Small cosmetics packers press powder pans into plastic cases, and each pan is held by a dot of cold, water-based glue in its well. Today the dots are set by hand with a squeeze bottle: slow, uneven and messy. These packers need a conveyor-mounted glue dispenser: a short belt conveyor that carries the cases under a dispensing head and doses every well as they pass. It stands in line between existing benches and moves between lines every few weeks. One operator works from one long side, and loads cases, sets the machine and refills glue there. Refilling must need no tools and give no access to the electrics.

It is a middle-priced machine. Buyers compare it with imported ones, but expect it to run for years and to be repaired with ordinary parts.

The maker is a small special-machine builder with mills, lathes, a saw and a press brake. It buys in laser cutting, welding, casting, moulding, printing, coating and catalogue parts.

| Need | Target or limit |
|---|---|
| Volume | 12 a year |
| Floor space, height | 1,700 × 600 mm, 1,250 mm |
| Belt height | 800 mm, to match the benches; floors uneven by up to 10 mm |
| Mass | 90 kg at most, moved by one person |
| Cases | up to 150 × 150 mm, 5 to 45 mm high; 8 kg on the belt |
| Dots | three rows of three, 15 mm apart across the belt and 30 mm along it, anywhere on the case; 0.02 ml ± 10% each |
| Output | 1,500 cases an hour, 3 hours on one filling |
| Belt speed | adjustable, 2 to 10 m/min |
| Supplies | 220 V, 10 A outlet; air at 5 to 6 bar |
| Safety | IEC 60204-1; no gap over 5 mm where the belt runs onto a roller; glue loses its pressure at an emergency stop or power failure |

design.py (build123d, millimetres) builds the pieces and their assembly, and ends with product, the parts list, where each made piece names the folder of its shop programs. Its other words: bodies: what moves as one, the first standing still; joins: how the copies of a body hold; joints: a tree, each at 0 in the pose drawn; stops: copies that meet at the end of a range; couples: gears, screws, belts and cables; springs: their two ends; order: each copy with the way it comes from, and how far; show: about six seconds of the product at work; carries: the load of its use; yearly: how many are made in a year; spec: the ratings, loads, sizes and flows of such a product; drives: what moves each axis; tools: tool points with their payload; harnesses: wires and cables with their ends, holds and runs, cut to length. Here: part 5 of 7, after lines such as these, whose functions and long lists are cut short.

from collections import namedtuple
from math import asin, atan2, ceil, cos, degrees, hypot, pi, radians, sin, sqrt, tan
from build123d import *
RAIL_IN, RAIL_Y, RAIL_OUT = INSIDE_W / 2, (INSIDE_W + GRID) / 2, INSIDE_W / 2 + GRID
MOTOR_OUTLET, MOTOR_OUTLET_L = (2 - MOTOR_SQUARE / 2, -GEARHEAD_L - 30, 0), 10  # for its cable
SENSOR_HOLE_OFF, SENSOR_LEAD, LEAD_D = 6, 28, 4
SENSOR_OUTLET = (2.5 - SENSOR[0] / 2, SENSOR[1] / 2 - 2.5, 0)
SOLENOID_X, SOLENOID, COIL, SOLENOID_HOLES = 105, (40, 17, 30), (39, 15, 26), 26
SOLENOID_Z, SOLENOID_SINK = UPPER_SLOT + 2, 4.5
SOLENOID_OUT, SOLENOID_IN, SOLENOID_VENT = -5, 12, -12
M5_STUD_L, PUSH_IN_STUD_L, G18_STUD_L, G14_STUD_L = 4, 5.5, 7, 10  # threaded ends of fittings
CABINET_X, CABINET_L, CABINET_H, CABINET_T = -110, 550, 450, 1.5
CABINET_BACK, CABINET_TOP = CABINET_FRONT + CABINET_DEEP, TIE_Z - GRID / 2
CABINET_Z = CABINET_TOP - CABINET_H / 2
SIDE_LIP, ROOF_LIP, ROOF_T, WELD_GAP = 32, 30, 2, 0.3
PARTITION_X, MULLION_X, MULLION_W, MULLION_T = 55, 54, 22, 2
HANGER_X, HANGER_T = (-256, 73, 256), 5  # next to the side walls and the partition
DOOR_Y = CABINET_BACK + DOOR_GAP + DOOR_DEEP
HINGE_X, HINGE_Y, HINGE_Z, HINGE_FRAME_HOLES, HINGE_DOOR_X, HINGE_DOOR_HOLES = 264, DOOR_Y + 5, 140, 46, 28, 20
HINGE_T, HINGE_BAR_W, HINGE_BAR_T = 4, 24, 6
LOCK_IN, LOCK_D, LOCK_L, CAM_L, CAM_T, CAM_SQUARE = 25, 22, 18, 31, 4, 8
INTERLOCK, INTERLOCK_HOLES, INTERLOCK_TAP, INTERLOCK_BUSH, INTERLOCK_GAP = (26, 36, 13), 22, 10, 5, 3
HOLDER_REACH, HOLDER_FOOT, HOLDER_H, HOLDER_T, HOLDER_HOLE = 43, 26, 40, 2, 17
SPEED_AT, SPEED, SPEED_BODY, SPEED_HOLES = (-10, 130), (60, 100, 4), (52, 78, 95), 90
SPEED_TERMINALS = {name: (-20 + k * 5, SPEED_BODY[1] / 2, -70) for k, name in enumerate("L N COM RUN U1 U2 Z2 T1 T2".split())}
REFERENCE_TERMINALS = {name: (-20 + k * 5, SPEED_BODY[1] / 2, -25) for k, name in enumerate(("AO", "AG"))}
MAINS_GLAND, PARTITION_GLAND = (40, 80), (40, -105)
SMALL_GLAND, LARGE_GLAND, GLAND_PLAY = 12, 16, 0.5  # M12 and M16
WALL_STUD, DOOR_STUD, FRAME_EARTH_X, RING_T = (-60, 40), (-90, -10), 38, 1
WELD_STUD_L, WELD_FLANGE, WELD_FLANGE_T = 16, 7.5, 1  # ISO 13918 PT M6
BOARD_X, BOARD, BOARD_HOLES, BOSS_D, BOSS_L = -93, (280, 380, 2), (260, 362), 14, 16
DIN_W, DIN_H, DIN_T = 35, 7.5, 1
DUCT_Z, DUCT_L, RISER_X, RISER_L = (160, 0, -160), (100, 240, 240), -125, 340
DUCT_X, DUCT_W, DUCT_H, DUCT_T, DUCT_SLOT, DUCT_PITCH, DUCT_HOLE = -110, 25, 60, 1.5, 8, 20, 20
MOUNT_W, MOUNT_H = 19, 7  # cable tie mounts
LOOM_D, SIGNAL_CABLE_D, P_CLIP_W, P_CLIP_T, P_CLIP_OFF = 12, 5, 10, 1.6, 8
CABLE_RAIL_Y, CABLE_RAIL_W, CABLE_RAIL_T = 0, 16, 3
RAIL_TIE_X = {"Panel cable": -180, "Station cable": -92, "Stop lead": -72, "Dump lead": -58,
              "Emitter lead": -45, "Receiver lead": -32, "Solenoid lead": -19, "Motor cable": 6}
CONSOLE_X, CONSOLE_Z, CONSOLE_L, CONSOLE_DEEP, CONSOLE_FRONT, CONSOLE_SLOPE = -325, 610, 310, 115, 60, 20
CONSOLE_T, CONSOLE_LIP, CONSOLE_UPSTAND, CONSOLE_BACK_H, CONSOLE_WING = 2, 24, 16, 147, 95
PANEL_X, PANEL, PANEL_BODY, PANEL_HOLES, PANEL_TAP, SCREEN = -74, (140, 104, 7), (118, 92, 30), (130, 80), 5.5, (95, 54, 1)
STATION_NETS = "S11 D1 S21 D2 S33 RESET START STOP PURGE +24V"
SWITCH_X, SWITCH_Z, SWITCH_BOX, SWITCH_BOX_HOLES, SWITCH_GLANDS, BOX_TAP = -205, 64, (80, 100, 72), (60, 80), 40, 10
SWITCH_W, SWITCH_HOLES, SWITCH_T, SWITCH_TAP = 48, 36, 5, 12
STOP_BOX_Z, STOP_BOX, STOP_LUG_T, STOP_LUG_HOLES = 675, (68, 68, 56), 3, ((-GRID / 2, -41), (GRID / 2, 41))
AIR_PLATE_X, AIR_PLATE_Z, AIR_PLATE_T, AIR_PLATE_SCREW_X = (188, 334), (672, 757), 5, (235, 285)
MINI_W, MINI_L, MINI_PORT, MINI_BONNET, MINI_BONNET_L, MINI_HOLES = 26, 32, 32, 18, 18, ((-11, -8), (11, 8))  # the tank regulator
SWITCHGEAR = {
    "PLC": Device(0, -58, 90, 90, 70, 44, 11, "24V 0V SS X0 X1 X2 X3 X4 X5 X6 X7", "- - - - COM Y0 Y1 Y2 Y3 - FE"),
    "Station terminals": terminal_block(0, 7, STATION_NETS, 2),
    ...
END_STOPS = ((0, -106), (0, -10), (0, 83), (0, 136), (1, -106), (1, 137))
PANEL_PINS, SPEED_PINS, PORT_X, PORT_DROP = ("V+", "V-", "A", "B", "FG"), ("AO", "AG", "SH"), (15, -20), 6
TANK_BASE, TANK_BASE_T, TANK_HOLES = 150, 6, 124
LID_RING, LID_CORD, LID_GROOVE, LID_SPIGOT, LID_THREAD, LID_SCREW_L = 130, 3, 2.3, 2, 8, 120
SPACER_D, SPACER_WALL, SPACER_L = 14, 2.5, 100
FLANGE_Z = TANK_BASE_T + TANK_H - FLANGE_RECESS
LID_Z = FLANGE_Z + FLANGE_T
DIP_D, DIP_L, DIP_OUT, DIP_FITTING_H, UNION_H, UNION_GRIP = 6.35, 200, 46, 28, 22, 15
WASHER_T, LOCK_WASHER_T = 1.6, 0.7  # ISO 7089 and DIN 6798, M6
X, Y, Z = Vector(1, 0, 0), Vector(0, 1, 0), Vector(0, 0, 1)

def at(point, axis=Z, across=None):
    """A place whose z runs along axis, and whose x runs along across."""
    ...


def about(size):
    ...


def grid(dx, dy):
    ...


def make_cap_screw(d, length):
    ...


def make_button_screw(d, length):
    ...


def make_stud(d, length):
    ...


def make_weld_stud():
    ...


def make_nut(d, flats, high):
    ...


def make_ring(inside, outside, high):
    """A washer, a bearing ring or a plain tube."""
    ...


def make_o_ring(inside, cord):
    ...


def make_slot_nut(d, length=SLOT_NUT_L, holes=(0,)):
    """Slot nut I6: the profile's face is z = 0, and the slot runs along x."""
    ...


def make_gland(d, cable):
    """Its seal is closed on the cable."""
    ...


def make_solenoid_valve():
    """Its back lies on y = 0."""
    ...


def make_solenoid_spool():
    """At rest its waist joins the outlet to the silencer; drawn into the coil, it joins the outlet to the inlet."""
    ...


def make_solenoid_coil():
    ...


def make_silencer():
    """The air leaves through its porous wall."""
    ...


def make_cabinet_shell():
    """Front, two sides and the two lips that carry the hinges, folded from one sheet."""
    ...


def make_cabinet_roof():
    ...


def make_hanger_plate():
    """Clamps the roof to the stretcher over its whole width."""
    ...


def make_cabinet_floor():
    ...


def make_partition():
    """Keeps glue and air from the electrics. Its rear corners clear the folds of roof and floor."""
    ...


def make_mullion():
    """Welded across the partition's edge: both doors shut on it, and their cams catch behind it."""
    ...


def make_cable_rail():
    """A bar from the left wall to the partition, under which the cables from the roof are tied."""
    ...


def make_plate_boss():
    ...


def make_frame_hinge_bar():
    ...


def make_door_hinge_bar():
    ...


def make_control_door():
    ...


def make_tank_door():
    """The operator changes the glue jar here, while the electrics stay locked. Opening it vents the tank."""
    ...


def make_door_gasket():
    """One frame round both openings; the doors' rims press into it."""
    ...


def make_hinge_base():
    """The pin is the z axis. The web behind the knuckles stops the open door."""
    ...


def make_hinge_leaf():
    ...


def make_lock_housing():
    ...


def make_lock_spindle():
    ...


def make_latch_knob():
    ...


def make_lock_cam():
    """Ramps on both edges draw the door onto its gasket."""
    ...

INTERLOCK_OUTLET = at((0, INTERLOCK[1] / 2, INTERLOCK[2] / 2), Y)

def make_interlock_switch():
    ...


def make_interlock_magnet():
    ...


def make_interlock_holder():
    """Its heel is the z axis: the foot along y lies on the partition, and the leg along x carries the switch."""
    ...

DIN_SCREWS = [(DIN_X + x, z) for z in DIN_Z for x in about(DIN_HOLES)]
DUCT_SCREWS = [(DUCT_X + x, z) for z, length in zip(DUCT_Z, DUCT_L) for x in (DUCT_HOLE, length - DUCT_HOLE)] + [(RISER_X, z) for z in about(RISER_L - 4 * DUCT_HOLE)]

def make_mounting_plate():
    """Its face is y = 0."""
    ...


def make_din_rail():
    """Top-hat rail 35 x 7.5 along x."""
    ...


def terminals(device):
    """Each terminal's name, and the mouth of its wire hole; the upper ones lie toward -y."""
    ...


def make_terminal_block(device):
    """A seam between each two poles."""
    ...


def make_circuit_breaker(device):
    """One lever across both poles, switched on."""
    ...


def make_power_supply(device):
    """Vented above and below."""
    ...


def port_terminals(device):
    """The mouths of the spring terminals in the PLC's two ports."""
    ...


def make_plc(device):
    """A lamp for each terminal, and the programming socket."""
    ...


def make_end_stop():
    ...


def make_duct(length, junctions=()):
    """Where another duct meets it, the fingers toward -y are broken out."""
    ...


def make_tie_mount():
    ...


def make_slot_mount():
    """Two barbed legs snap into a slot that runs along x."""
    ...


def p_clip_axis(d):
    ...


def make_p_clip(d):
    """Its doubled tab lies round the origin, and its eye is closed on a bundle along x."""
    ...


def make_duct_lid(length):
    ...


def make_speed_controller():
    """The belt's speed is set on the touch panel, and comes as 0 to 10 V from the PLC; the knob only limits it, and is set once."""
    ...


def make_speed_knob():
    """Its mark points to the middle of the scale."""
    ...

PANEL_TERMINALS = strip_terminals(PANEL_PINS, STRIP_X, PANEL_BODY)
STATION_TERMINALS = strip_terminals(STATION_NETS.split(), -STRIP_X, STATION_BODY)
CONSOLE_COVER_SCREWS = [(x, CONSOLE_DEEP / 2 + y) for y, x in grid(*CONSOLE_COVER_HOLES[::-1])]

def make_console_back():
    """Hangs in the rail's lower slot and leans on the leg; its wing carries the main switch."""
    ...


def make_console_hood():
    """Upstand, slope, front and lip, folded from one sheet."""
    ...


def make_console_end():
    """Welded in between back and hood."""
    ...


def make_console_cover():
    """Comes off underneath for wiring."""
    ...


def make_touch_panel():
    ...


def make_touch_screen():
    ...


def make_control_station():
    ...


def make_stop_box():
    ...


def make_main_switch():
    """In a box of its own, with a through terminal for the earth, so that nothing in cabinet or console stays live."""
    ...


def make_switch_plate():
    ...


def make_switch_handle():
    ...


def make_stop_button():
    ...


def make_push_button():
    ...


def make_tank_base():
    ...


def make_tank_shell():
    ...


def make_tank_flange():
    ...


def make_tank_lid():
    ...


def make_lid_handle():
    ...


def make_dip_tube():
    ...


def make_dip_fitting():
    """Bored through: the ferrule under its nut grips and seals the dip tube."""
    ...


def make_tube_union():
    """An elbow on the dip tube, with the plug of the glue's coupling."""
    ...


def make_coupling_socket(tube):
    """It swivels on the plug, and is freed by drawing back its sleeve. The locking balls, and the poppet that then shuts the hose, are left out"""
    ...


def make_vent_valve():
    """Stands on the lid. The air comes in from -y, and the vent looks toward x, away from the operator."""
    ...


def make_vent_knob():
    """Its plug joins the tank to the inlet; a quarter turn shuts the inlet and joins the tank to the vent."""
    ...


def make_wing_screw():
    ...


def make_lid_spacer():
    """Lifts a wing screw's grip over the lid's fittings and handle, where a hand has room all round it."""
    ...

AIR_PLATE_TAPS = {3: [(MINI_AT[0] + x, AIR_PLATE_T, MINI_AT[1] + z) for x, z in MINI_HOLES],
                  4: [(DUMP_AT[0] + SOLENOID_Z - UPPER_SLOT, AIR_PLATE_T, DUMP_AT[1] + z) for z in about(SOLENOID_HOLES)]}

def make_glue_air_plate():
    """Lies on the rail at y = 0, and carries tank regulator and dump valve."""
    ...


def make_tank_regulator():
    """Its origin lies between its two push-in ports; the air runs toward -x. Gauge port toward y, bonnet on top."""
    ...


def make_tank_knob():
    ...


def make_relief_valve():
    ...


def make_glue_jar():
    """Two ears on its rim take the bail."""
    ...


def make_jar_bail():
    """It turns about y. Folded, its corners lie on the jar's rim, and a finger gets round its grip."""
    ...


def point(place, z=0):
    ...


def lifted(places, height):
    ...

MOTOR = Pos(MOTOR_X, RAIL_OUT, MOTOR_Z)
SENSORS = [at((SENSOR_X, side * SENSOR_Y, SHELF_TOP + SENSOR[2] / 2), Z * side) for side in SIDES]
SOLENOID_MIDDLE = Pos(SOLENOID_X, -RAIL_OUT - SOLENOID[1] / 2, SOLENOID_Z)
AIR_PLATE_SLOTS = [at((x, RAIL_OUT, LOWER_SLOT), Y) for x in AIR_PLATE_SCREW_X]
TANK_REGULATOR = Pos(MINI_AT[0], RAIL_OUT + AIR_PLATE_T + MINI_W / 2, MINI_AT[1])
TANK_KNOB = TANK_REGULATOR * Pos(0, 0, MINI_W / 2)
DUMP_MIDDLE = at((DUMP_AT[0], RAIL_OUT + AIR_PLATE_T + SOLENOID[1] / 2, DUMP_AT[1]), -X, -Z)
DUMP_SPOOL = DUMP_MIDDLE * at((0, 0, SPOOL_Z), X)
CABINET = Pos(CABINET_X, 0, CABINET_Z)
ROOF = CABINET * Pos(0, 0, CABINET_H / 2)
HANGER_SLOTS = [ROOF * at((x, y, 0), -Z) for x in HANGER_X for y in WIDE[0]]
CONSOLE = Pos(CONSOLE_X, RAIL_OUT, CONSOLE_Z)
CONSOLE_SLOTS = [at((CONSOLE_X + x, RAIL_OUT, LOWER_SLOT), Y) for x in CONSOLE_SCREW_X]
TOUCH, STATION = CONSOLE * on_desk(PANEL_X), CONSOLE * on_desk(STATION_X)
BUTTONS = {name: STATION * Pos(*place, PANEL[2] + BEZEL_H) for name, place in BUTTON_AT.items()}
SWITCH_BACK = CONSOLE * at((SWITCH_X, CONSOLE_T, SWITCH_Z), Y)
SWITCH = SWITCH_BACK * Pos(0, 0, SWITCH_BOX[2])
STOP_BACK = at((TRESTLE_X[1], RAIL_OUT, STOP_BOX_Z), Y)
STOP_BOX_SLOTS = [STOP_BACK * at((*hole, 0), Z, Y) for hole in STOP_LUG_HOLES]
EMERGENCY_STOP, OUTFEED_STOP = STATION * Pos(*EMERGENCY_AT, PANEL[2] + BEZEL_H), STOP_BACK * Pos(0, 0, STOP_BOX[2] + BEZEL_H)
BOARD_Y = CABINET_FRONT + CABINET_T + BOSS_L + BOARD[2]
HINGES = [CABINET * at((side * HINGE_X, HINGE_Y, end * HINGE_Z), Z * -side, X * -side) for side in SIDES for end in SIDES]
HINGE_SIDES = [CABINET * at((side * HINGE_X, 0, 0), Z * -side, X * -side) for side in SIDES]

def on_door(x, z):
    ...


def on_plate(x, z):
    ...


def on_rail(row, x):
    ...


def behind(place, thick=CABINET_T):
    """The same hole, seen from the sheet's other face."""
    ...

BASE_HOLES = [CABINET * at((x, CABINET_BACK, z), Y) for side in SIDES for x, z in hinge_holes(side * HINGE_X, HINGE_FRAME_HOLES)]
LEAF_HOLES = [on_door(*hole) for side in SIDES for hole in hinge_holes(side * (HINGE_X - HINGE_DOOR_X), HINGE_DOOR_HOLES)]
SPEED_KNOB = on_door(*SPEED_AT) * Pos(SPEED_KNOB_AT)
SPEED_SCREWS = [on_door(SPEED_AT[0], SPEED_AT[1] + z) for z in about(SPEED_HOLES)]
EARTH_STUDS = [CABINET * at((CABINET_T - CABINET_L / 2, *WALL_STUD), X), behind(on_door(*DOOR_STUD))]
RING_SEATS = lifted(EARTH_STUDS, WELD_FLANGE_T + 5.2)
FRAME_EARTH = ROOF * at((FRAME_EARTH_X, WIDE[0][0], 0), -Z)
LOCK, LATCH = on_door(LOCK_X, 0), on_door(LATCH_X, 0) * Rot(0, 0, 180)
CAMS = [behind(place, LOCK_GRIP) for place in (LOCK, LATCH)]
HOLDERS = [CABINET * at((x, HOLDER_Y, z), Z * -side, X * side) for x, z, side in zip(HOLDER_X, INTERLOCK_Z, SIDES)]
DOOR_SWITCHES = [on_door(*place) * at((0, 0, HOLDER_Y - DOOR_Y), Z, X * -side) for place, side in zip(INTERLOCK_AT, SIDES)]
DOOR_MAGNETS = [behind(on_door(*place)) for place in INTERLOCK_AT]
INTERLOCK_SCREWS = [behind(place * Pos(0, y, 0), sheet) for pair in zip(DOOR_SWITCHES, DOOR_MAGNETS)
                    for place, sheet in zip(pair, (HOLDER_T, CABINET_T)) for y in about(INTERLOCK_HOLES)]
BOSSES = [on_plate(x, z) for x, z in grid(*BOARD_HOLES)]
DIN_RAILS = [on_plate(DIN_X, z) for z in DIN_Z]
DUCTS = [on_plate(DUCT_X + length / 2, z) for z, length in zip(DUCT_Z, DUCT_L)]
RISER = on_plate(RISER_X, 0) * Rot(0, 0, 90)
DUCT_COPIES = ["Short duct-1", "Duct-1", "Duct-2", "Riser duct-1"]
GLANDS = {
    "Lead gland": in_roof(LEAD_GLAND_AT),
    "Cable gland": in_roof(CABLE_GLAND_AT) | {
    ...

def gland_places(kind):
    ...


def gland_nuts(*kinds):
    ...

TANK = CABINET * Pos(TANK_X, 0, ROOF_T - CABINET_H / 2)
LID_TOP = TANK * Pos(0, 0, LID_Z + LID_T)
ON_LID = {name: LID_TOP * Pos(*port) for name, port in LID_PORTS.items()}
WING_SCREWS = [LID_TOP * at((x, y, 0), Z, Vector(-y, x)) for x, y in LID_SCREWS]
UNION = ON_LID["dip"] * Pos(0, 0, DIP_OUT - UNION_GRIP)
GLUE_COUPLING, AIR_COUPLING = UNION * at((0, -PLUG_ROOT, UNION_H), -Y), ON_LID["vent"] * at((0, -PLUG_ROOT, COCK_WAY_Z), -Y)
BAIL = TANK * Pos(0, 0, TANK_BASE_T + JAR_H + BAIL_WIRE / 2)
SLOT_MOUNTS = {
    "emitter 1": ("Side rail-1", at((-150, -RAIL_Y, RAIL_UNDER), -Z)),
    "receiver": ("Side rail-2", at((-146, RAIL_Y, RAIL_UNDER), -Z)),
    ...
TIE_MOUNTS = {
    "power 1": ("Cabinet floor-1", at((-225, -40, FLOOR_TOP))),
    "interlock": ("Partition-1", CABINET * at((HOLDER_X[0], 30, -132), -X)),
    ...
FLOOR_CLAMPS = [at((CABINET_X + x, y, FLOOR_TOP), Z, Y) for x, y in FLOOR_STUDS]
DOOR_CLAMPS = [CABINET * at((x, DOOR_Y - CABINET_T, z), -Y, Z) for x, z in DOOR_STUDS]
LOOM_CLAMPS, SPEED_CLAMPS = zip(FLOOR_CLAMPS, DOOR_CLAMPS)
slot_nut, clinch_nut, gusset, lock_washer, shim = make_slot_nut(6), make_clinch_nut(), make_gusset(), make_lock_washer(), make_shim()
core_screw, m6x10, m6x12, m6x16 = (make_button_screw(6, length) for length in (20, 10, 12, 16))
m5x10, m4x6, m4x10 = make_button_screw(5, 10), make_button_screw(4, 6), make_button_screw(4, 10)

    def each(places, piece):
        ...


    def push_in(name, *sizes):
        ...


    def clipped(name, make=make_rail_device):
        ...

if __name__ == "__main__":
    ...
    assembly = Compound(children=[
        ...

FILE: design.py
        Pos(0, RAIL_OUT, 0) * make_glue_air_plate(),  # Glue air plate-1
        *each(AIR_PLATE_SLOTS, slot_nut),  # Glue air plate nut
        *each(lifted(AIR_PLATE_SLOTS, AIR_PLATE_T), m6x12),  # Glue air plate screw
        TANK_REGULATOR * make_tank_regulator(),  # Tank regulator-1
        TANK_KNOB * make_tank_knob(),  # Tank regulator knob-1
        *each([TANK_REGULATOR * at((x, MINI_W / 2, z), Y) for x, z in MINI_HOLES], make_cap_screw(3, 30)),  # Tank regulator screw
        DUMP_MIDDLE * Pos(0, SOLENOID[1] / 2, 0) * make_solenoid_valve(),  # Dump valve-1

        DUMP_MIDDLE * Pos(SOLENOID[0] / 2, 0, 0) * make_solenoid_coil(),  # Dump coil-1
        DUMP_SPOOL * make_solenoid_spool(),  # Dump spool-1
        *each([at(Vector(hole) + Y * (RAIL_OUT + SOLENOID[1] - SOLENOID_SINK), Y) for hole in AIR_PLATE_TAPS[4]], make_cap_screw(4, 20)),  # Dump valve screw
        *[push_in(name, 5, M5_STUD_L, 10, 6) for name in ("dump inlet", "dump outlet")],  # Dump fitting
        DUMP_MIDDLE * at((SOLENOID_VENT, 0, -SOLENOID[2] / 2), -Z) * make_silencer(),  # Silencer-2

        CABINET * make_cabinet_shell(),  # Cabinet shell-1
        ROOF * make_cabinet_roof(),  # Cabinet roof-1
        CABINET * Pos(0, 0, -CABINET_H / 2) * make_cabinet_floor(),  # Cabinet floor-1
        CABINET * Pos(PARTITION_X, 0, 0) * make_partition(),  # Partition-1
        CABINET * Pos(MULLION_X, CABINET_BACK, 0) * make_mullion(),  # Mullion-1
        ROOF * Pos(0, CABLE_RAIL_Y, -ROOF_LIP) * make_cable_rail(),  # Cable rail-1
        *each(lifted(BOSSES, -BOSS_L - BOARD[2]), make_plate_boss()),  # Plate boss
        *each(HANGER_SLOTS, slot_nut),  # Hanger nut
        *each([ROOF * Pos(x, 0, -ROOF_T - HANGER_T) for x in HANGER_X], make_hanger_plate()),  # Hanger plate
        *each(lifted(HANGER_SLOTS, ROOF_T + HANGER_T), m6x16),  # Hanger screw
        CABINET * Pos(0, DOOR_Y, 0) * make_control_door(),  # Control door-1
        CABINET * Pos(0, DOOR_Y, 0) * make_tank_door(),  # Tank door-1
        CABINET * at((0, CABINET_BACK, 0), Y) * make_door_gasket(),  # Door gasket-1
        *each(HINGES, make_hinge_base()),  # Hinge base
        *each(HINGES, make_hinge_leaf()),  # Hinge leaf
        *each(lifted(BASE_HOLES + LEAF_HOLES, HINGE_T), m4x10),  # Hinge screw
        *each([side * Pos(0, CABINET_BACK - CABINET_T, 0) for side in HINGE_SIDES], make_frame_hinge_bar()),  # Frame hinge bar
        *each([side * Pos(HINGE_DOOR_X, DOOR_Y - CABINET_T, 0) for side in HINGE_SIDES], make_door_hinge_bar()),  # Door hinge bar
        LOCK * make_lock_housing(),  # Lock housing-1
        LOCK * make_lock_spindle(),  # Lock spindle-1
        LATCH * make_lock_housing(),  # Latch housing-1
        LATCH * make_latch_knob(),  # Latch knob-1
        *each(map(behind, (LOCK, LATCH)), make_nut(LOCK_D, 27, 5)),  # Lock nut
        *each(CAMS, make_lock_cam()),  # Lock cam
        *each(lifted(CAMS, CAM_T), make_ring(5.3, 15, 1.2)),  # Cam washer
        *each(lifted(CAMS, CAM_T + 1.2), m5x10),  # Cam screw
        *each(HOLDERS, make_interlock_holder()),  # Interlock holder
        *each([holder * at((HOLDER_T, HOLDER_HOLE, z), X) for holder in HOLDERS for z in about(INTERLOCK_HOLES)], clinch_nut),  # Interlock holder nut
        *each([holder * at((-CABINET_T, HOLDER_HOLE, z), -X) for holder in HOLDERS for z in about(INTERLOCK_HOLES)], m4x6),  # Interlock holder screw
        *each(DOOR_SWITCHES, make_interlock_switch()),  # Interlock switch
        *each(DOOR_MAGNETS, make_interlock_magnet()),  # Interlock magnet
        *each(INTERLOCK_SCREWS, m4x10),  # Interlock screw
        *each(EARTH_STUDS, make_weld_stud()),  # Earth stud
        *each(lifted(EARTH_STUDS, WELD_FLANGE_T), make_nut(6, 10, 5.2)),  # Earth nut
        *each(lifted(RING_SEATS, RING_T), lock_washer),  # Earth washer
        *each(lifted(RING_SEATS, RING_T + LOCK_WASHER_T), make_nut(6, 10, 5.2)),  # Earth top nut
        FRAME_EARTH * slot_nut,  # Frame earth nut-1
        FRAME_EARTH * Pos(0, 0, ROOF_T + RING_T) * lock_washer,  # Frame earth washer-1
        FRAME_EARTH * Pos(0, 0, ROOF_T + RING_T + LOCK_WASHER_T) * m6x12,  # Frame earth screw-1
        *each(gland_places("Lead gland"), make_gland(SMALL_GLAND, LEAD_D)),  # Lead gland
        *each(gland_places("Small gland"), make_gland(SMALL_GLAND, DIP_D)),  # Small gland
        *each(gland_places("Cable gland"), make_gland(SMALL_GLAND, SIGNAL_CABLE_D)),  # Cable gland
        *each(gland_nuts("Lead gland", "Small gland", "Cable gland"), make_nut(SMALL_GLAND, 18, 6)),  # Small gland nut
        *each(gland_places("Large gland"), make_gland(LARGE_GLAND, 8)),  # Large gland
        *each(gland_nuts("Large gland"), make_nut(LARGE_GLAND, 24, 8)),  # Large gland nut

        CABINET * Pos(BOARD_X, BOARD_Y, 0) * make_mounting_plate(),  # Mounting plate-1
        *each([behind(on_plate(*hole), BOARD[2]) for hole in DIN_SCREWS + DUCT_SCREWS], clinch_nut),  # Mounting plate nut
        *each(BOSSES, m6x12),  # Mounting plate screw
        *each(DIN_RAILS, make_din_rail()),  # DIN rail
        *each(lifted([on_plate(*hole) for hole in DIN_SCREWS], DIN_T), m4x6),  # DIN rail screw
        DUCTS[0] * make_duct(DUCT_L[0]),  # Short duct-1
        DUCTS[0] * Pos(0, 0, DUCT_H) * make_duct_lid(DUCT_L[0]),  # Short duct lid-1
        *each(DUCTS[1:], make_duct(DUCT_L[1])),  # Duct
        *each(lifted(DUCTS[1:], DUCT_H), make_duct_lid(DUCT_L[1])),  # Duct lid
        RISER * make_duct(RISER_L, DUCT_Z),  # Riser duct-1
        RISER * Pos(0, 0, DUCT_H) * make_duct_lid(RISER_L),  # Riser duct lid-1
        *each(lifted([on_plate(*hole) for hole in DUCT_SCREWS], DUCT_T), m4x6),  # Duct screw
        clipped("PLC", make_plc),  # PLC-1
        clipped("Station terminals", make_terminal_block),  # Station terminals-1
        clipped("Stop terminals", make_terminal_block),  # Stop terminals-1
        clipped("Dump terminals", make_terminal_block),  # Dump terminals-1
        clipped("Sensor terminals", make_terminal_block),  # Sensor terminals-1
        clipped("Solenoid terminals", make_terminal_block),  # Solenoid terminals-1
        clipped("Motor terminals", make_terminal_block),  # Motor terminals-1
        clipped("Earth terminals", make_terminal_block),  # Earth terminals-1
        clipped("Circuit breaker", make_circuit_breaker),  # Circuit breaker-1
        clipped("Contactor"),  # Contactor-1
        clipped("Run relay"),  # Run relay-1
        clipped("Power supply", make_power_supply),  # Power supply-1
        clipped("Fuse terminal"),  # Fuse terminal-1
        clipped("Safety relay"),  # Safety relay-1
        clipped("Plus block"),  # Plus block-1
        clipped("Minus block"),  # Minus block-1
        clipped("Interlock terminals", make_terminal_block),  # Interlock terminals-1
        clipped("Tank door terminals", make_terminal_block),  # Tank door terminals-1
        *each([on_rail(*stop) for stop in END_STOPS], make_end_stop()),  # End stop
        *each([place for _, place in TIE_MOUNTS.values()], make_tie_mount()),  # Tie mount
        *each([place for _, place in SLOT_MOUNTS.values()], make_slot_mount()),  # Slot mount
        *each(lifted(FLOOR_CLAMPS, -ROOF_T) + lifted(DOOR_CLAMPS, -CABINET_T), make_stud(4, 10)),  # Clamp stud
        *each(LOOM_CLAMPS, make_p_clip(LOOM_D)),  # Loom clamp
        *each(SPEED_CLAMPS, make_p_clip(SIGNAL_CABLE_D)),  # Speed cable clamp
        *each(lifted(FLOOR_CLAMPS + DOOR_CLAMPS, P_CLIP_T), make_nut(4, 7, 3.2)),  # Clamp nut
        on_door(*SPEED_AT) * make_speed_controller(),  # Speed controller-1
        SPEED_KNOB * make_speed_knob(),  # Speed knob-1
        *each(lifted(SPEED_SCREWS, SPEED[2]), m4x10),  # Speed controller screw
        *each(map(behind, SPEED_SCREWS), make_nut(4, 7, 3.2)),  # Speed controller nut

        CONSOLE * make_console_back(),  # Console back-1
        CONSOLE * make_console_hood(),  # Console hood-1
        *each([CONSOLE * Pos(x, 0, 0) for x in about(CONSOLE_L - CONSOLE_T)], make_console_end()),  # Console end
        CONSOLE * make_console_cover(),  # Console cover-1
        *each([CONSOLE * Pos(*hole, CONSOLE_T) for hole in CONSOLE_COVER_SCREWS], clinch_nut),  # Console cover nut
        *each([CONSOLE * at((*hole, -CABINET_T), -Z) for hole in CONSOLE_COVER_SCREWS], m4x6),  # Console cover screw
        *each(CONSOLE_SLOTS, slot_nut),  # Console nut
        *each(lifted(CONSOLE_SLOTS, CONSOLE_T), m6x10),  # Console screw
        TOUCH * make_touch_panel(),  # Touch panel-1
        TOUCH * Pos(0, 0, PANEL[2] - 2 * SCREEN[2]) * make_touch_screen(),  # Touch panel glass-1
        *each([behind(TOUCH * Pos(*hole), CONSOLE_T) for hole in grid(*PANEL_HOLES)], make_button_screw(3, 6)),  # Touch panel screw
        STATION * make_control_station(),  # Control station-1
        *each([behind(STATION * Pos(*hole), CONSOLE_T) for hole in grid(*PANEL_HOLES)], make_button_screw(3, 6)),  # Station screw
        EMERGENCY_STOP * make_stop_button(),  # Emergency stop button-1
        BUTTONS["start"] * make_push_button(),  # Start button-1
        BUTTONS["stop"] * make_push_button(),  # Stop button-1
        BUTTONS["reset"] * make_push_button(),  # Reset button-1
        BUTTONS["purge"] * make_push_button(),  # Purge button-1
        SWITCH_BACK * make_main_switch(),  # Main switch-1
        *each([behind(SWITCH_BACK * Pos(*hole), CONSOLE_T) for hole in grid(*SWITCH_BOX_HOLES)], m4x10),  # Switch box screw
        SWITCH * make_switch_plate(),  # Switch plate-1
        SWITCH * make_switch_handle(),  # Switch handle-1
        *each([SWITCH * Pos(x, y, SWITCH_T) for x, y in grid(SWITCH_HOLES, SWITCH_HOLES)], make_button_screw(4, 16)),  # Switch screw
        STOP_BACK * make_stop_box(),  # Stop box-1
        OUTFEED_STOP * make_stop_button(),  # Outfeed emergency stop button-1
        *each(STOP_BOX_SLOTS, make_slot_nut(4)),  # Stop box nut
        *each(lifted(STOP_BOX_SLOTS, STOP_LUG_T), m4x10),  # Stop box screw

        TANK * make_tank_base(),  # Tank base-1
        TANK * Pos(0, 0, TANK_BASE_T) * make_tank_shell(),  # Tank shell-1
        TANK * Pos(0, 0, FLANGE_Z) * make_tank_flange(),  # Tank flange-1
        TANK * Pos(0, 0, LID_Z - LID_GROOVE / 2) * make_o_ring(LID_RING, LID_CORD),  # Lid O-ring-1
        TANK * Pos(0, 0, LID_Z) * make_tank_lid(),  # Tank lid-1
        LID_TOP * make_lid_handle(),  # Lid handle-1
        *each(WING_SCREWS, make_lid_spacer()),  # Lid spacer
        *each(lifted(WING_SCREWS, SPACER_L), make_wing_screw()),  # Wing screw
        *each([behind(TANK * Pos(x, y, 0), ROOF_T) for x, y in grid(TANK_HOLES, TANK_HOLES)], make_button_screw(6, 8)),  # Tank screw
        ON_LID["dip"] * make_dip_fitting(),  # Dip tube fitting-1
        ON_LID["dip"] * Pos(0, 0, DIP_OUT - DIP_L) * make_dip_tube(),  # Dip tube-1
        UNION * make_tube_union(),  # Dip tube union-1
        GLUE_COUPLING * make_coupling_socket(DIP_D),  # Glue coupling-1
        ON_LID["vent"] * make_vent_valve(),  # Vent valve-1
        ON_LID["vent"] * make_vent_knob(),  # Vent valve knob-1
        AIR_COUPLING * make_coupling_socket(6),  # Air coupling-1
        ON_LID["relief"] * make_relief_valve(),  # Relief valve-1
        TANK * Pos(0, 0, TANK_BASE_T) * make_glue_jar(),  # Glue jar-1
        BAIL * make_jar_bail(),  # Jar bail-1
    ])


# ---------------------------------------------------------------- Wiring and hoses

# 220 V AC, 1.3 A, from the Mains cord through Main switch, the Power loom's supply cable and Circuit breaker (6 A):
#   gearmotor, 0.8 A: Contactor, Speed controller, Motor cable; PLC output Y1 starts it through the Run relay, and output AO sets its speed, Speed cable
#   Power supply, 0.5 A: Power loom
#   The supply's earth core ends on the Earth terminals; motor, frame, cabinet, door, 0 V and the PLC's FE each have a wire from there.
# 24 V DC, 1.1 A, from the Power supply through the Fuse terminal (1.6 A). The earthed 0 V is never switched: outputs and receiver are PNP and all contacts
#   are fed from +24 V, so a core that touches the frame gives no command; when it is live, it shorts the supply and stops the machine (IEC 60204-1, 9.4.3).
#   the PLC's outputs, 0.36 A: Safety relay contact 23-24 feeds their COM
#   Solenoid coil, 0.17 A: PLC output Y0, Solenoid lead
#   Dump coil, 0.17 A: PLC output Y2, Dump lead; without current it vents the tank
#   Beam emitter and Beam receiver, 0.02 A each: PLC input X0, Emitter lead and Receiver lead
#   Touch panel, 0.2 A: the PLC's port, Panel cable
#   purge, start and stop (normally closed) buttons: PLC inputs X1, X3 and X4, Station cable
#   both emergency stops and the Interlock switches of both doors: one contact of each in series in each channel of the Safety relay, which does not rearm
#     if only one channel has opened; Station cable, Stop lead, Interlock lead and Tank door lead
#   thermal contact in the motor's winding: in the Safety relay's supply, Motor cable
#   Any of these five cuts Contactor, Run relay and both coils: the belt stops, the needle springs shut and the tank vents. The reset button only rearms the relay;
#     the PLC drops its run state with input X2 and shows the stop on the panel. Only start or purge fills the tank again; belt and needle follow 5 seconds later.
# Panel cable and Speed cable lie in no duct, and keep jacket and screen up to the PLC, where the screens' drain wires are earthed.
# The switchgear loses about 20 W, which the cabinet's walls shed without a fan.
# Air, 4 to 6 bar, from the sleeve valve and the filter regulator: Pilot air tube, Solenoid valve, Valve air tube, piston;
#   Regulator air tube, Tank regulator, Dump air tube, Dump valve, Tank air tube, Air coupling, Vent valve, tank
# Glue, 0.5 to 4 bar, from the jar in the tank: Dip tube, its union, Glue coupling, Glue hose, Fluid body, Needle guide, Seat insert, Valve seat, Manifold, three tips
LIVE, NEUTRAL, EARTH = (f"1.5 mm2 600 V {colour}" for colour in ("brown", "blue", "green-yellow"))
THIN_LIVE, THIN_NEUTRAL, WINDING, AC_CONTROL = (f"0.75 mm2 600 V {colour}" for colour in ("brown", "blue", "black", "grey"))
PLUS, MINUS, SIGNAL = (f"0.5 mm2 600 V {colour}" for colour in ("red", "white", "violet"))  # insulated for the mains, whose ducts they share
POWER_WIRES = [
    ("L1", "supply.T1", "Circuit breaker.1", LIVE, 1.3),
    ("N1", "supply.T2", "Circuit breaker.3", NEUTRAL, 1.3),
    ("L2", "Circuit breaker.2", "Contactor.1", THIN_LIVE, 0.8),  # twin ferrules at the breaker
    ("N2", "Circuit breaker.4", "Contactor.3", THIN_NEUTRAL, 0.8),
    ("L2", "Circuit breaker.2", "Power supply.L", THIN_LIVE, 0.5),
    ("N2", "Circuit breaker.4", "Power supply.N", THIN_NEUTRAL, 0.5),
    ("L3", "Contactor.2", "Speed controller.L", THIN_LIVE, 0.8),
    ("N3", "Contactor.4", "Speed controller.N", THIN_NEUTRAL, 0.8),
    ("COM", "Run relay.11", "Speed controller.COM", AC_CONTROL, 0.02),
    ("RUN", "Run relay.14", "Speed controller.RUN", AC_CONTROL, 0.02),
    *[(net, f"Speed controller.{net}", f"Motor terminals.{net}'", WINDING, 0.8) for net in ("U1", "U2", "Z2")],
    *[(net, f"Speed controller.{net}", f"Motor terminals.{net}'", AC_CONTROL, 0.02) for net in ("T1", "T2")],
    ("PE", "supply.PE", "Earth terminals.4'", EARTH, 0),
    ("PE", "Earth terminals.5'", "wall earth.1", EARTH, 0),
    ("PE", "Earth terminals.2'", "door earth.1", EARTH, 0),
]
CONTROL_WIRES = [
    ("+24V supply", "Power supply.V+", "Fuse terminal.1", PLUS, 1.1),
    ("+24V", "Fuse terminal.2", "Plus block.7", PLUS, 1.1),
    *[("+24V", f"Plus block.{pin}", load, PLUS, amps) for pin, load, amps in (
        (1, "PLC.24V", 0.45), (2, "Station terminals.+24V'", 0.03), (3, "Sensor terminals.E+'", 0.02), (4, "Sensor terminals.R+'", 0.03), (8, "Motor terminals.TH1'", 0.1),
        (9, "Safety relay.13", 0.13), (10, "Safety relay.23", 0.36), (11, "Safety relay.33", 0.01))],
    *[("0V", f"Minus block.{pin}", load, MINUS, amps) for pin, load, amps in (
        (1, "Power supply.V-", 1.1), (2, "PLC.0V", 0.45), (3, "PLC.SS", 0.05), (4, "Sensor terminals.E-'", 0.02), (5, "Sensor terminals.R-'", 0.02),
        (6, "Solenoid terminals.V-'", 0.17), (7, "Dump terminals.V-'", 0.17), (9, "Safety relay.A2", 0.1), (10, "Run relay.A2", 0.02), (11, "Contactor.A2", 0.13))],
    ("0V>PE", "Minus block.8", "Earth terminals.3'", "0.5 mm2 600 V green-yellow", 0),
    ("PE", "PLC.FE", "Earth terminals.1'", EARTH, 0),
    *[(net, f"Safety relay.{net}", f"Station terminals.{net}'", SIGNAL, 0.03) for net in ("S11", "S21", "S33")],
    *[(net, f"Station terminals.{net}'", f"Stop terminals.{net}'", SIGNAL, 0.03) for net in ("D1", "D2")],
    *[(net, f"Stop terminals.{net}'", f"Interlock terminals.{net}", SIGNAL, 0.03) for net in ("F1", "F2")],
    *[(net, f"Interlock terminals.{net}", f"Tank door terminals.{net}", SIGNAL, 0.03) for net in ("G1", "G2")],
    *[(net, f"Tank door terminals.{net}", f"Safety relay.{net}", SIGNAL, 0.03) for net in ("S12", "S22")],
    ("RESET", "Station terminals.RESET'", "Contactor.21", SIGNAL, 0.03),
    ("S34", "Contactor.22", "Safety relay.S34", SIGNAL, 0.03),
    ("MOTOR COOL", "Motor terminals.TH2'", "Safety relay.A1", SIGNAL, 0.1),
    ("DRIVE ON", "Safety relay.14", "Contactor.A1", SIGNAL, 0.13),
    ("OUTPUTS ON", "Safety relay.24", "PLC.COM", SIGNAL, 0.36),
    ("VALVE", "PLC.Y0", "Solenoid terminals.V+'", SIGNAL, 0.17),
    ("BELT RUN", "PLC.Y1", "Run relay.A1", SIGNAL, 0.02),
    ("DUMP", "PLC.Y2", "Dump terminals.V+'", SIGNAL, 0.17),
    ("BEAM", "Sensor terminals.BEAM'", "PLC.X0", SIGNAL, 0.01),
    *[(net, f"Station terminals.{net}'", f"PLC.{pin}", SIGNAL, 0.01) for net, pin in (("PURGE", "X1"), ("START", "X3"), ("STOP", "X4"))],
    ("READY", "Safety relay.34", "PLC.X2", SIGNAL, 0.01),
]
# Cores of the cables: net, terminal, colour, amps
MAINS_CORES = [("L", "L1", "brown", 1.3), ("N", "L2", "blue", 1.3), ("PE", "PE", "green-yellow", 0)]
SUPPLY_CORES = [("L1", "T1", "brown", 1.3), ("N1", "T2", "blue", 1.3), ("PE", "PE", "green-yellow", 0)]
MOTOR_CORES = [("U1", "U1", "black", 0.8), ("U2", "U2", "grey", 0.8), ("Z2", "Z2", "brown", 0.8), ("T1", "T1", "red", 0.02), ("T2", "T2", "white", 0.02),
               ("+24V", "TH1", "orange", 0.1), ("MOTOR COOL", "TH2", "violet", 0.1), ("PE", "1", "green-yellow", 0)]
SPEED_CORES = [("SPEED", "AO", "white", 0.01), ("SPEED 0V", "AG", "brown", 0.01), ("SCREEN", "SH", "grey", 0)]  # a drain wire is sleeved where the jacket ends
PANEL_CORES = [("PANEL+", "V+", "red", 0.2), ("PANEL-", "V-", "white", 0.2), ("RS485 A", "A", "green", 0.01), ("RS485 B", "B", "yellow", 0.01), ("SCREEN", "FG", "grey", 0)]
STATION_CORES = [(net, net, colour, 0.03) for net, colour in zip(STATION_NETS.split(), "white brown green yellow grey pink black violet blue red".split())]
STOP_CORES, INTERLOCK_CORES, TANK_DOOR_CORES = (
    [(net, net + side, colour, 0.03) for net, colour in zip(SWITCHGEAR[name].upper.split(), "white brown green yellow".split())]
    for name, side in (("Stop terminals", ""), ("Interlock terminals", "'"), ("Tank door terminals", "'")))

POWER_LEVEL, CONTROL_LEVEL = BOARD_Y + 18, BOARD_Y + 40  # where each loom lies in the ducts
BRANCH, STRIP_L, PORT_STRIP_L = 12, 45, 30  # a branch leaves its loom so far before its slot; a cable's jacket ends so far from its terminals, or from the PLC's ports
RISER_LINE, DUCT_LINES, FIRST_SLOT = RISER.position.X, [duct.position.Z for duct in DUCTS], DUCTS[1].position.X - (DUCT_L[1] - DUCT_PITCH) / 2
WIRED = {name: (on_rail(device.row, device.x), dict(terminals(device))) for name, device in SWITCHGEAR.items()}
ON_DESK = {"Touch panel": (TOUCH, PANEL_TERMINALS), "Control station": (STATION, STATION_TERMINALS)}
WIRED |= ON_DESK | {"Speed controller": (on_door(*SPEED_AT), SPEED_TERMINALS | REFERENCE_TERMINALS)}
WIRED["PLC"][1].update(port_terminals(SWITCHGEAR["PLC"]))
WIRING_STEP, DOOR_STEP = f"Slot mount-{len(SLOT_MOUNTS)}", {"after": "@control door"}


def spot(vector):
    return tuple(round(v, 2) + 0 for v in Vector(vector))


def ferrules(name, pins):
    """The end of the wires that enter these terminals, which lie on one side of a unit."""
    place, mouths = WIRED[name]
    holes = {pin: (place * Pos(mouths[pin])).position for pin in pins}
    out = place.y_axis.direction * (1 if Vector(mouths[pins[0]]).Y > 0 and name not in ON_DESK else -1)
    return {"on": f"{name}-1", "by": "ferrule", "at": spot(sum(holes.values(), Vector()) / len(holes)), "out": spot(out), "pins": {pin: spot(hole) for pin, hole in holes.items()}}


def ring_end(on, seat, out):
    return {"on": on, "by": "ring M6", "at": spot(seat.position), "out": spot(out), "row": spot(seat.z_axis.direction)}


def outlet(on, by, place, z):
    return {"on": on, "by": by, "at": spot(point(place, z)), "out": spot(place.z_axis.direction)}


def sensor_lead(on, sensor):
    return outlet(on, "lead", sensor * at(SENSOR_OUTLET, (Y - X).normalized(), Z), SENSOR_LEAD)


def strip(place, along):
    return {"by": "strip", "at": spot(place), "along": spot(along)}


def strip_before(end, length=STRIP_L):
    return strip(Vector(end["at"]) + Vector(end["out"]) * length, -Vector(end["out"]))


def tied(d, along, *names, aside=0):
    """Cable ties round a bundle of diameter d on these mounts; where two cables share a mount, each lies so far aside."""
    kind, mounts = ("Tie mount", TIE_MOUNTS) if names[0] in TIE_MOUNTS else ("Slot mount", SLOT_MOUNTS)
    return {name: {"tie": f"{kind}-{list(mounts).index(name) + 1}", "at": spot(point(mounts[name][1] * Pos(0, aside, 0), MOUNT_H + d / 2)), "along": spot(along)} for name in names}


def clamped(clamp, places, d):
    """The clamps on floor and door."""
    eyes = [place * p_clip_axis(d) for place in places]
    return {name: {"by": f"{clamp}-{k}", "at": spot(eye.position), "along": spot(eye.z_axis.direction)} for k, (name, eye) in enumerate(zip(("floor clamp", "door clamp"), eyes), 1)}


def under_rail(x, d):
    return {"rail": {"tie": "Cable rail-1", "at": spot((CABINET_X + x, CABLE_RAIL_Y, CABINET_TOP - ROOF_LIP - d / 2)), "along": spot(Y)}}


def gland(name):
    """Its copy and its place."""
    return next((f"{kind}-{list(glands).index(name) + 1}", glands[name][0]) for kind, glands in GLANDS.items() if name in glands)


def gripped(name, hold="gland"):
    copy, place = gland(name)
    return {hold: {"by": copy, "at": spot(point(place, 12)), "along": spot(place.z_axis.direction)}}


def into_box(box, name):
    """The cable goes on through a gland to the terminals inside a bought box, which are left out"""
    return outlet(box, "screw", gland(name)[1], -BOX_TAP)


def in_console(name):
    """A jacket ends just inside the console's back."""
    return strip(point(gland(name)[1], -24), Y)


def coil_lead(on, valve):
    return outlet(on, "lead", valve * at((SOLENOID[0] / 2 + COIL[0], 0, 0), X), SENSOR_LEAD)


def nearest_duct(z):
    return min(DUCT_LINES, key=lambda line: abs(line - z))


def slot_number(x):
    """Of the ducts' slots, the one nearest to x, counted from the riser."""
    return min(round((x - FIRST_SLOT) / DUCT_PITCH) + 1, DUCT_L[1] // DUCT_PITCH)


def to_slot(x, level, z):
    """The way from the riser along the duct at z to its slot at x."""
    return [(RISER_LINE, level, z), *[(slot - BRANCH, level, z) for slot in range(round(FIRST_SLOT), round(x) + 1, DUCT_PITCH)], (x, level, z)]


def to_terminals(end, level):
    x, y, z = end["at"]
    slot, duct = FIRST_SLOT + DUCT_PITCH * (slot_number(x) - 1), nearest_duct(z)
    return to_slot(slot, level, duct) + [(slot, y, duct - end["out"][2] * (DUCT_W + DUCT_SLOT) / 2)]


def spread(start, ways, holds, loops):
    """The runs of wires that leave the hold start along these ways. Where they part, a fork is added to holds."""
    runs = []
    for first in dict.fromkeys(way[0] for way in ways):
        together = [way for way in ways if way[0] == first]
        n = 1
        while not isinstance(together[0][n - 1], str) and len({way[n] for way in together}) == 1:
            n += 1
        line = [Vector(place) for place in (holds[start]["at"], *together[0][:n]) if not isinstance(place, str)]
        corners = [spot(b) for a, b, c in zip(line, line[1:], line[2:]) if (b - a).cross(c - b).length > 1]
        stop, laid = together[0][n - 1], {"dressed": True}
        if isinstance(stop, str):
            corners += map(spot, line[1:][-1:])
        else:
            stop, span = f"fork {len(holds) + 1}", line[-1] - line[0]
            holds[stop] = {"at": spot(line[-1]), "along": spot((line[-1] - line[-2]).normalized())}
            if line[-1].Y in (POWER_LEVEL, CONTROL_LEVEL):
                laid["in"] = DUCT_COPIES[-1 if abs(span.Z) > abs(span.X) else DUCT_LINES.index(nearest_duct(line[-1].Z))]
        runs += [{"via": [start, loops.get(stop, 0), *corners, stop], **({"cover": "spiral"} if stop in loops else laid)}]
        runs += spread(stop, [way[n:] for way in together if way[n:]], holds, loops)
    return runs


def loom(name, wires, level, ends, holds, ways, loops):
    """Single wires in the ducts. Those that reach a unit through one slot share an end; ways lead to the ends off the plate; loops hang free."""
    def end_of(terminal):
        device, pin = terminal.split(".")
        if device not in SWITCHGEAR:
            return device
        hole = ferrules(device, [pin])
        return f"{device} {'top' if hole['out'][2] > 0 else 'bottom'} {slot_number(hole['at'][0])}"

    shared = {}
    for terminal in (terminal for wire in wires for terminal in wire[1:3]):
        device, pin = terminal.split(".")
        shared.setdefault((end_of(terminal), device), []).append(pin)
    ends = {end: ends.get(end) or ferrules(device, pins) for (end, device), pins in shared.items()}
    ways = [[stop if isinstance(stop, str) else spot(stop) for stop in ways.get(end) or to_terminals(ends[end], level)] + [end] for end in ends]
    holds = {"riser": {"at": spot((RISER_LINE, level, DUCT_LINES[1] + 2 * BRANCH)), "along": spot(Z)}, **holds}
    return {"name": name, "after": WIRING_STEP, "ends": ends, "runs": spread("riser", ways, holds, loops), "holds": holds,
            "wires": [[net, *(f"{end_of(terminal)}.{terminal.split('.')[1]}" for terminal in (a, b)), kind, amps] for net, a, b, kind, amps in wires]}


def jacket(kind, d, start, stop, cores):
    return {"kind": kind, "d": d, "from": start, "to": stop, "cores": [[net, pin, pin, colour, amps] for net, pin, colour, amps in cores]}


def tails(start, end, mm2, cores):
    """The cores between a jacket's end and their terminals."""
    return [[net, f"{start}.{pin}", f"{'earth' if net == 'PE' else end}.{pin}", f"{mm2} mm2 {colour}", amps] for net, pin, colour, amps in cores]

def field_cable(name, mm2, d, source, holds, way, block, cores):
    """From a unit outside through a gland in the roof, under the Cable rail, and down to a terminal block."""
    ends = {"terminals": ferrules(block, [pin for net, pin, *_ in cores if net != "PE"])}
    ends |= {"earth": ferrules("Earth terminals", [pin]) for net, pin, *_ in cores if net == "PE"}
    return {"name": name, "after": WIRING_STEP, "ends": {"unit": source, "strip": strip_before(ends["terminals"]), **ends},
            "holds": holds | under_rail(RAIL_TIE_X[name], d),
            "runs": [["unit", *way, "strip"], *[["strip", length, end] for end, length in zip(ends, (41, 45))]],
            "cables": [jacket(f"{len(cores)}x{mm2} grey control cable", d, "unit", "strip", cores)], "wires": tails("strip", "terminals", mm2, cores)}


def extended(harness, **more):
    """The harness with further ends, holds, runs, wires or cables."""
    return harness | {word: harness.get(word, {}) | part if isinstance(part, dict) else harness.get(word, []) + part for word, part in more.items()}


def switch_lead(name, k, holds, way, block, cores):
    """From a door's switch along the partition to the underside of a terminal block."""
    port = ferrules(block, [pin for _, pin, *_ in cores])
    return {"name": name, "after": WIRING_STEP,
            "ends": {"unit": outlet(f"Interlock switch-{k}", "lead", DOOR_SWITCHES[k - 1] * INTERLOCK_OUTLET, INTERLOCK_BUSH),
                     "strip": strip(Vector(port["at"]) + (0, STRIP_L, -28), -Y), "terminals": port},
            "holds": holds, "runs": [["unit", *way, "strip"], ["strip", 62, "terminals"]],
            "cables": [jacket(f"{len(cores)}x0.25 grey control cable", 4.8, "unit", "strip", cores)], "wires": tails("strip", "terminals", 0.25, cores)}


def hose(name, kind, d, source, sink, holds, way):
    return {"name": name, "after": WIRING_STEP, "ends": {"in": source, "out": sink}, "holds": holds, "runs": [["in", *way, "out"]],
            "cables": [{"kind": kind, "d": d, "from": "in", "to": "out"}]}


PLC_PORT, PANEL_PORT = (ferrules(name, PANEL_PINS) for name in ("PLC", "Touch panel"))
ANALOGUE_PORT, REFERENCE_PORT = ferrules("PLC", SPEED_PINS), ferrules("Speed controller", list(REFERENCE_TERMINALS))
SUPPLY_X, SUPPLY_Z = RISER_LINE - 19, CABINET_Z + MAINS_GLAND[1]
POWER_LOOM = loom(
    "Power loom", POWER_WIRES, POWER_LEVEL,
    ends={"supply": strip((SUPPLY_X, -25, SUPPLY_Z), -Y), "wall earth": ring_end("Earth stud-1", RING_SEATS[0], -Y),
          "door earth": ring_end("Earth stud-2", RING_SEATS[1], -X) | DOOR_STEP, "Speed controller": ferrules("Speed controller", list(SPEED_TERMINALS)) | DOOR_STEP},
    holds=tied(11, Y, "power 1") | clamped("Loom clamp", LOOM_CLAMPS, LOOM_D) | tied(10, X, "power 2"),
    ways={"supply": [(x, POWER_LEVEL, SUPPLY_Z) for x in (RISER_LINE, SUPPLY_X)],
          "wall earth": [(x, POWER_LEVEL, RING_SEATS[0].position.Z) for x in (RISER_LINE, -376)],
          **{end: to_slot(-223, POWER_LEVEL, DUCT_LINES[2]) + [(-223, POWER_LEVEL, 178), "power 1", "floor clamp", (-170, 85, 240), "door clamp", (-260, 136, 363), *way]
             for end, way in (("Speed controller", [(-260, 136, 413), "power 2", (-120, 110, 413), (-120, 75, 440)]), ("door earth", [(-255, 136, 378)]))}},
    loops={"door clamp": 390})
# In a run, a number is the free length to the next hold, and a point is where the fitter leads it.
HARNESSES = [
    {"name": "Mains cord", "after": WIRING_STEP,
     # The plug of the country is fitted on site.
     "ends": {"supply": {"by": "open", "at": (-550, 290, 5), "out": spot(-Y)}, "switch": into_box("Main switch-1", "switch in")},
     "holds": gripped("switch in"),
     "runs": [["supply", 710, (-550, 189, 50), "gland", 20, "switch"]],
     "cables": [jacket("3x1.5 mains cable", 7.1, "supply", "switch", MAINS_CORES)]},
    extended(POWER_LOOM, ends={"switch": into_box("Main switch-1", "switch out")}, holds=gripped("switch out", "box gland") | gripped("wall"),
             runs=[["switch", 20, "box gland", 310, (-505, 130, 500), (-470, 50, 468), "gland", 93, "supply"]],
             cables=[jacket("3x1.5 mains cable", 7.1, "switch", "supply", SUPPLY_CORES)]),
    loom("Control loom", CONTROL_WIRES, CONTROL_LEVEL, ends={}, holds={}, ways={}, loops={}),
    {"name": "Panel cable", "after": WIRING_STEP,
     "ends": {"PLC": PLC_PORT, "strip": strip_before(PLC_PORT, PORT_STRIP_L), "console": in_console("panel"), "panel": PANEL_PORT},
     "holds": gripped("panel", "console gland") | gripped("Panel cable") | under_rail(RAIL_TIE_X["Panel cable"], SIGNAL_CABLE_D),
     "runs": [["strip", 26, "PLC"],
              ["console", 36, "console gland", 150, (-345, 70, 675), "gland", 85, "rail", 110, "strip"],
              {"via": ["console", 46, "panel"], "cover": "twisted"}],
     "cables": [jacket("4x0.25 screened twisted-pair cable", SIGNAL_CABLE_D, "strip", "console", PANEL_CORES)],
     "wires": tails("strip", "PLC", 0.25, PANEL_CORES) + tails("console", "panel", 0.25, PANEL_CORES)},
    # Its screen is earthed at the PLC only, and is cut back and sleeved at the controller's isolated input.
    {"name": "Speed cable", "after": WIRING_STEP,
     "ends": {"PLC": ANALOGUE_PORT, "strip": strip_before(ANALOGUE_PORT, PORT_STRIP_L),
              "door": strip(Vector(REFERENCE_PORT["at"]) + (-STRIP_L, 12, -28), X) | {"body": "control door"}, "controller": REFERENCE_PORT | DOOR_STEP},
     "holds": clamped("Speed cable clamp", SPEED_CLAMPS, SIGNAL_CABLE_D) | tied(SIGNAL_CABLE_D, X, "speed") | tied(SIGNAL_CABLE_D, Z, "wall 1", "wall 2", "wall 3"),
     "runs": [["strip", 26, "PLC"],
              ["strip", 150, (-328, -37, 560), "wall 3", 146, "wall 2", 146, "wall 1", 150, (-325, -18, 182), "floor clamp", 335, "door clamp", 135, "speed", 43, "door"],
              {"via": ["door", 62, "controller"], "cover": "twisted"}],
     "cables": [jacket("2x0.25 screened twisted-pair cable", SIGNAL_CABLE_D, "strip", "door", SPEED_CORES)],
     "wires": tails("strip", "PLC", 0.25, SPEED_CORES) + tails("door", "controller", 0.25, SPEED_CORES[:2])},
    {"name": "Frame earth", "after": WIRING_STEP,
     "ends": {"terminal": ferrules("Earth terminals", ["3"]), "frame": ring_end("Frame earth screw-1", FRAME_EARTH * Pos(0, 0, ROOF_T), -Y)},
     "runs": [{"via": ["terminal", 0, (-83, -93, 607), (-72, -60, 607), "frame"], "dressed": True}], "wires": [["PE", "terminal.3", "frame.1", "2.5 mm2 green-yellow"]]},
    field_cable("Motor cable", 0.75, 8, outlet("Gearmotor case-1", "lead", MOTOR * at(MOTOR_OUTLET, -X), MOTOR_OUTLET_L),
                tied(8, X, "motor 1", "motor 2", "motor 3", "motor 4") | gripped("Motor cable"),
                [150, (445, 58, 601), (405, 50, 603), "motor 1", 121, "motor 2", 121, "motor 3", 142, "motor 4",
                 140, (-70, 45, 672), "gland", 102, "rail", 120],
                "Motor terminals", MOTOR_CORES),
    switch_lead("Interlock lead", 1, tied(4.8, Y, "interlock"), [115, "interlock", 78], "Interlock terminals", INTERLOCK_CORES),
    switch_lead("Tank door lead", 2, gripped("partition"), [120, "gland", 115], "Tank door terminals", TANK_DOOR_CORES),
    field_cable("Emitter lead", 0.25, LEAD_D, sensor_lead("Beam emitter-1", SENSORS[0]), tied(LEAD_D, Y, "emitter 1", "emitter 2") | gripped("Emitter lead"),
                [155, (-135, -170, 785), (-150, -165, 730), "emitter 1", 140, "emitter 2", 120, (-172, 50, 662), "gland", 100, "rail", 120],
                "Sensor terminals", [("+24V", "E+", "brown", 0.02), ("0V", "E-", "blue", 0.02)]),
    field_cable("Receiver lead", 0.25, LEAD_D, sensor_lead("Beam receiver-1", SENSORS[1]), tied(LEAD_D, Y, "receiver") | gripped("Receiver lead"),
                [155, (-135, 170, 785), (-146, 165, 730), "receiver", 135, (-146, 80, 700), "gland", 100, "rail", 120], "Sensor terminals",
                [("+24V", "R+", "brown", 0.03), ("0V", "R-", "blue", 0.02), ("BEAM", "BEAM", "black", 0.01)]),
    field_cable("Solenoid lead", 0.25, LEAD_D, coil_lead("Solenoid coil-1", SOLENOID_MIDDLE),
                tied(LEAD_D, Y, "coil 1", "coil 5") | tied(LEAD_D, X, "coil 2", "coil 3", "coil 4") | gripped("Solenoid lead"),
                [105, (215, -155, 765), (215, -155, 730), "coil 1", 150, (212, -40, 665), "coil 2", 126, "coil 3", 126, "coil 4", 80, "coil 5",
                 90, (-120, 52, 660), "gland", 100, "rail", 120],
                "Solenoid terminals", [("VALVE", "V+", "red", 0.17), ("0V", "V-", "black", 0.17)]),
    field_cable("Dump lead", 0.25, LEAD_D, coil_lead("Dump coil-1", DUMP_MIDDLE), tied(LEAD_D, X, "far 2", "far 3", "far 4", aside=2.5) | gripped("Dump lead"),
                [230, (205, 130, 590), (200, 108, 630), (185, 115, 700), "far 2", 106, "far 3", 106, "far 4", 150, (-145, 108, 690), "gland", 130, "rail", 120],
                "Dump terminals", [("DUMP", "V+", "red", 0.17), ("0V", "V-", "black", 0.17)]),
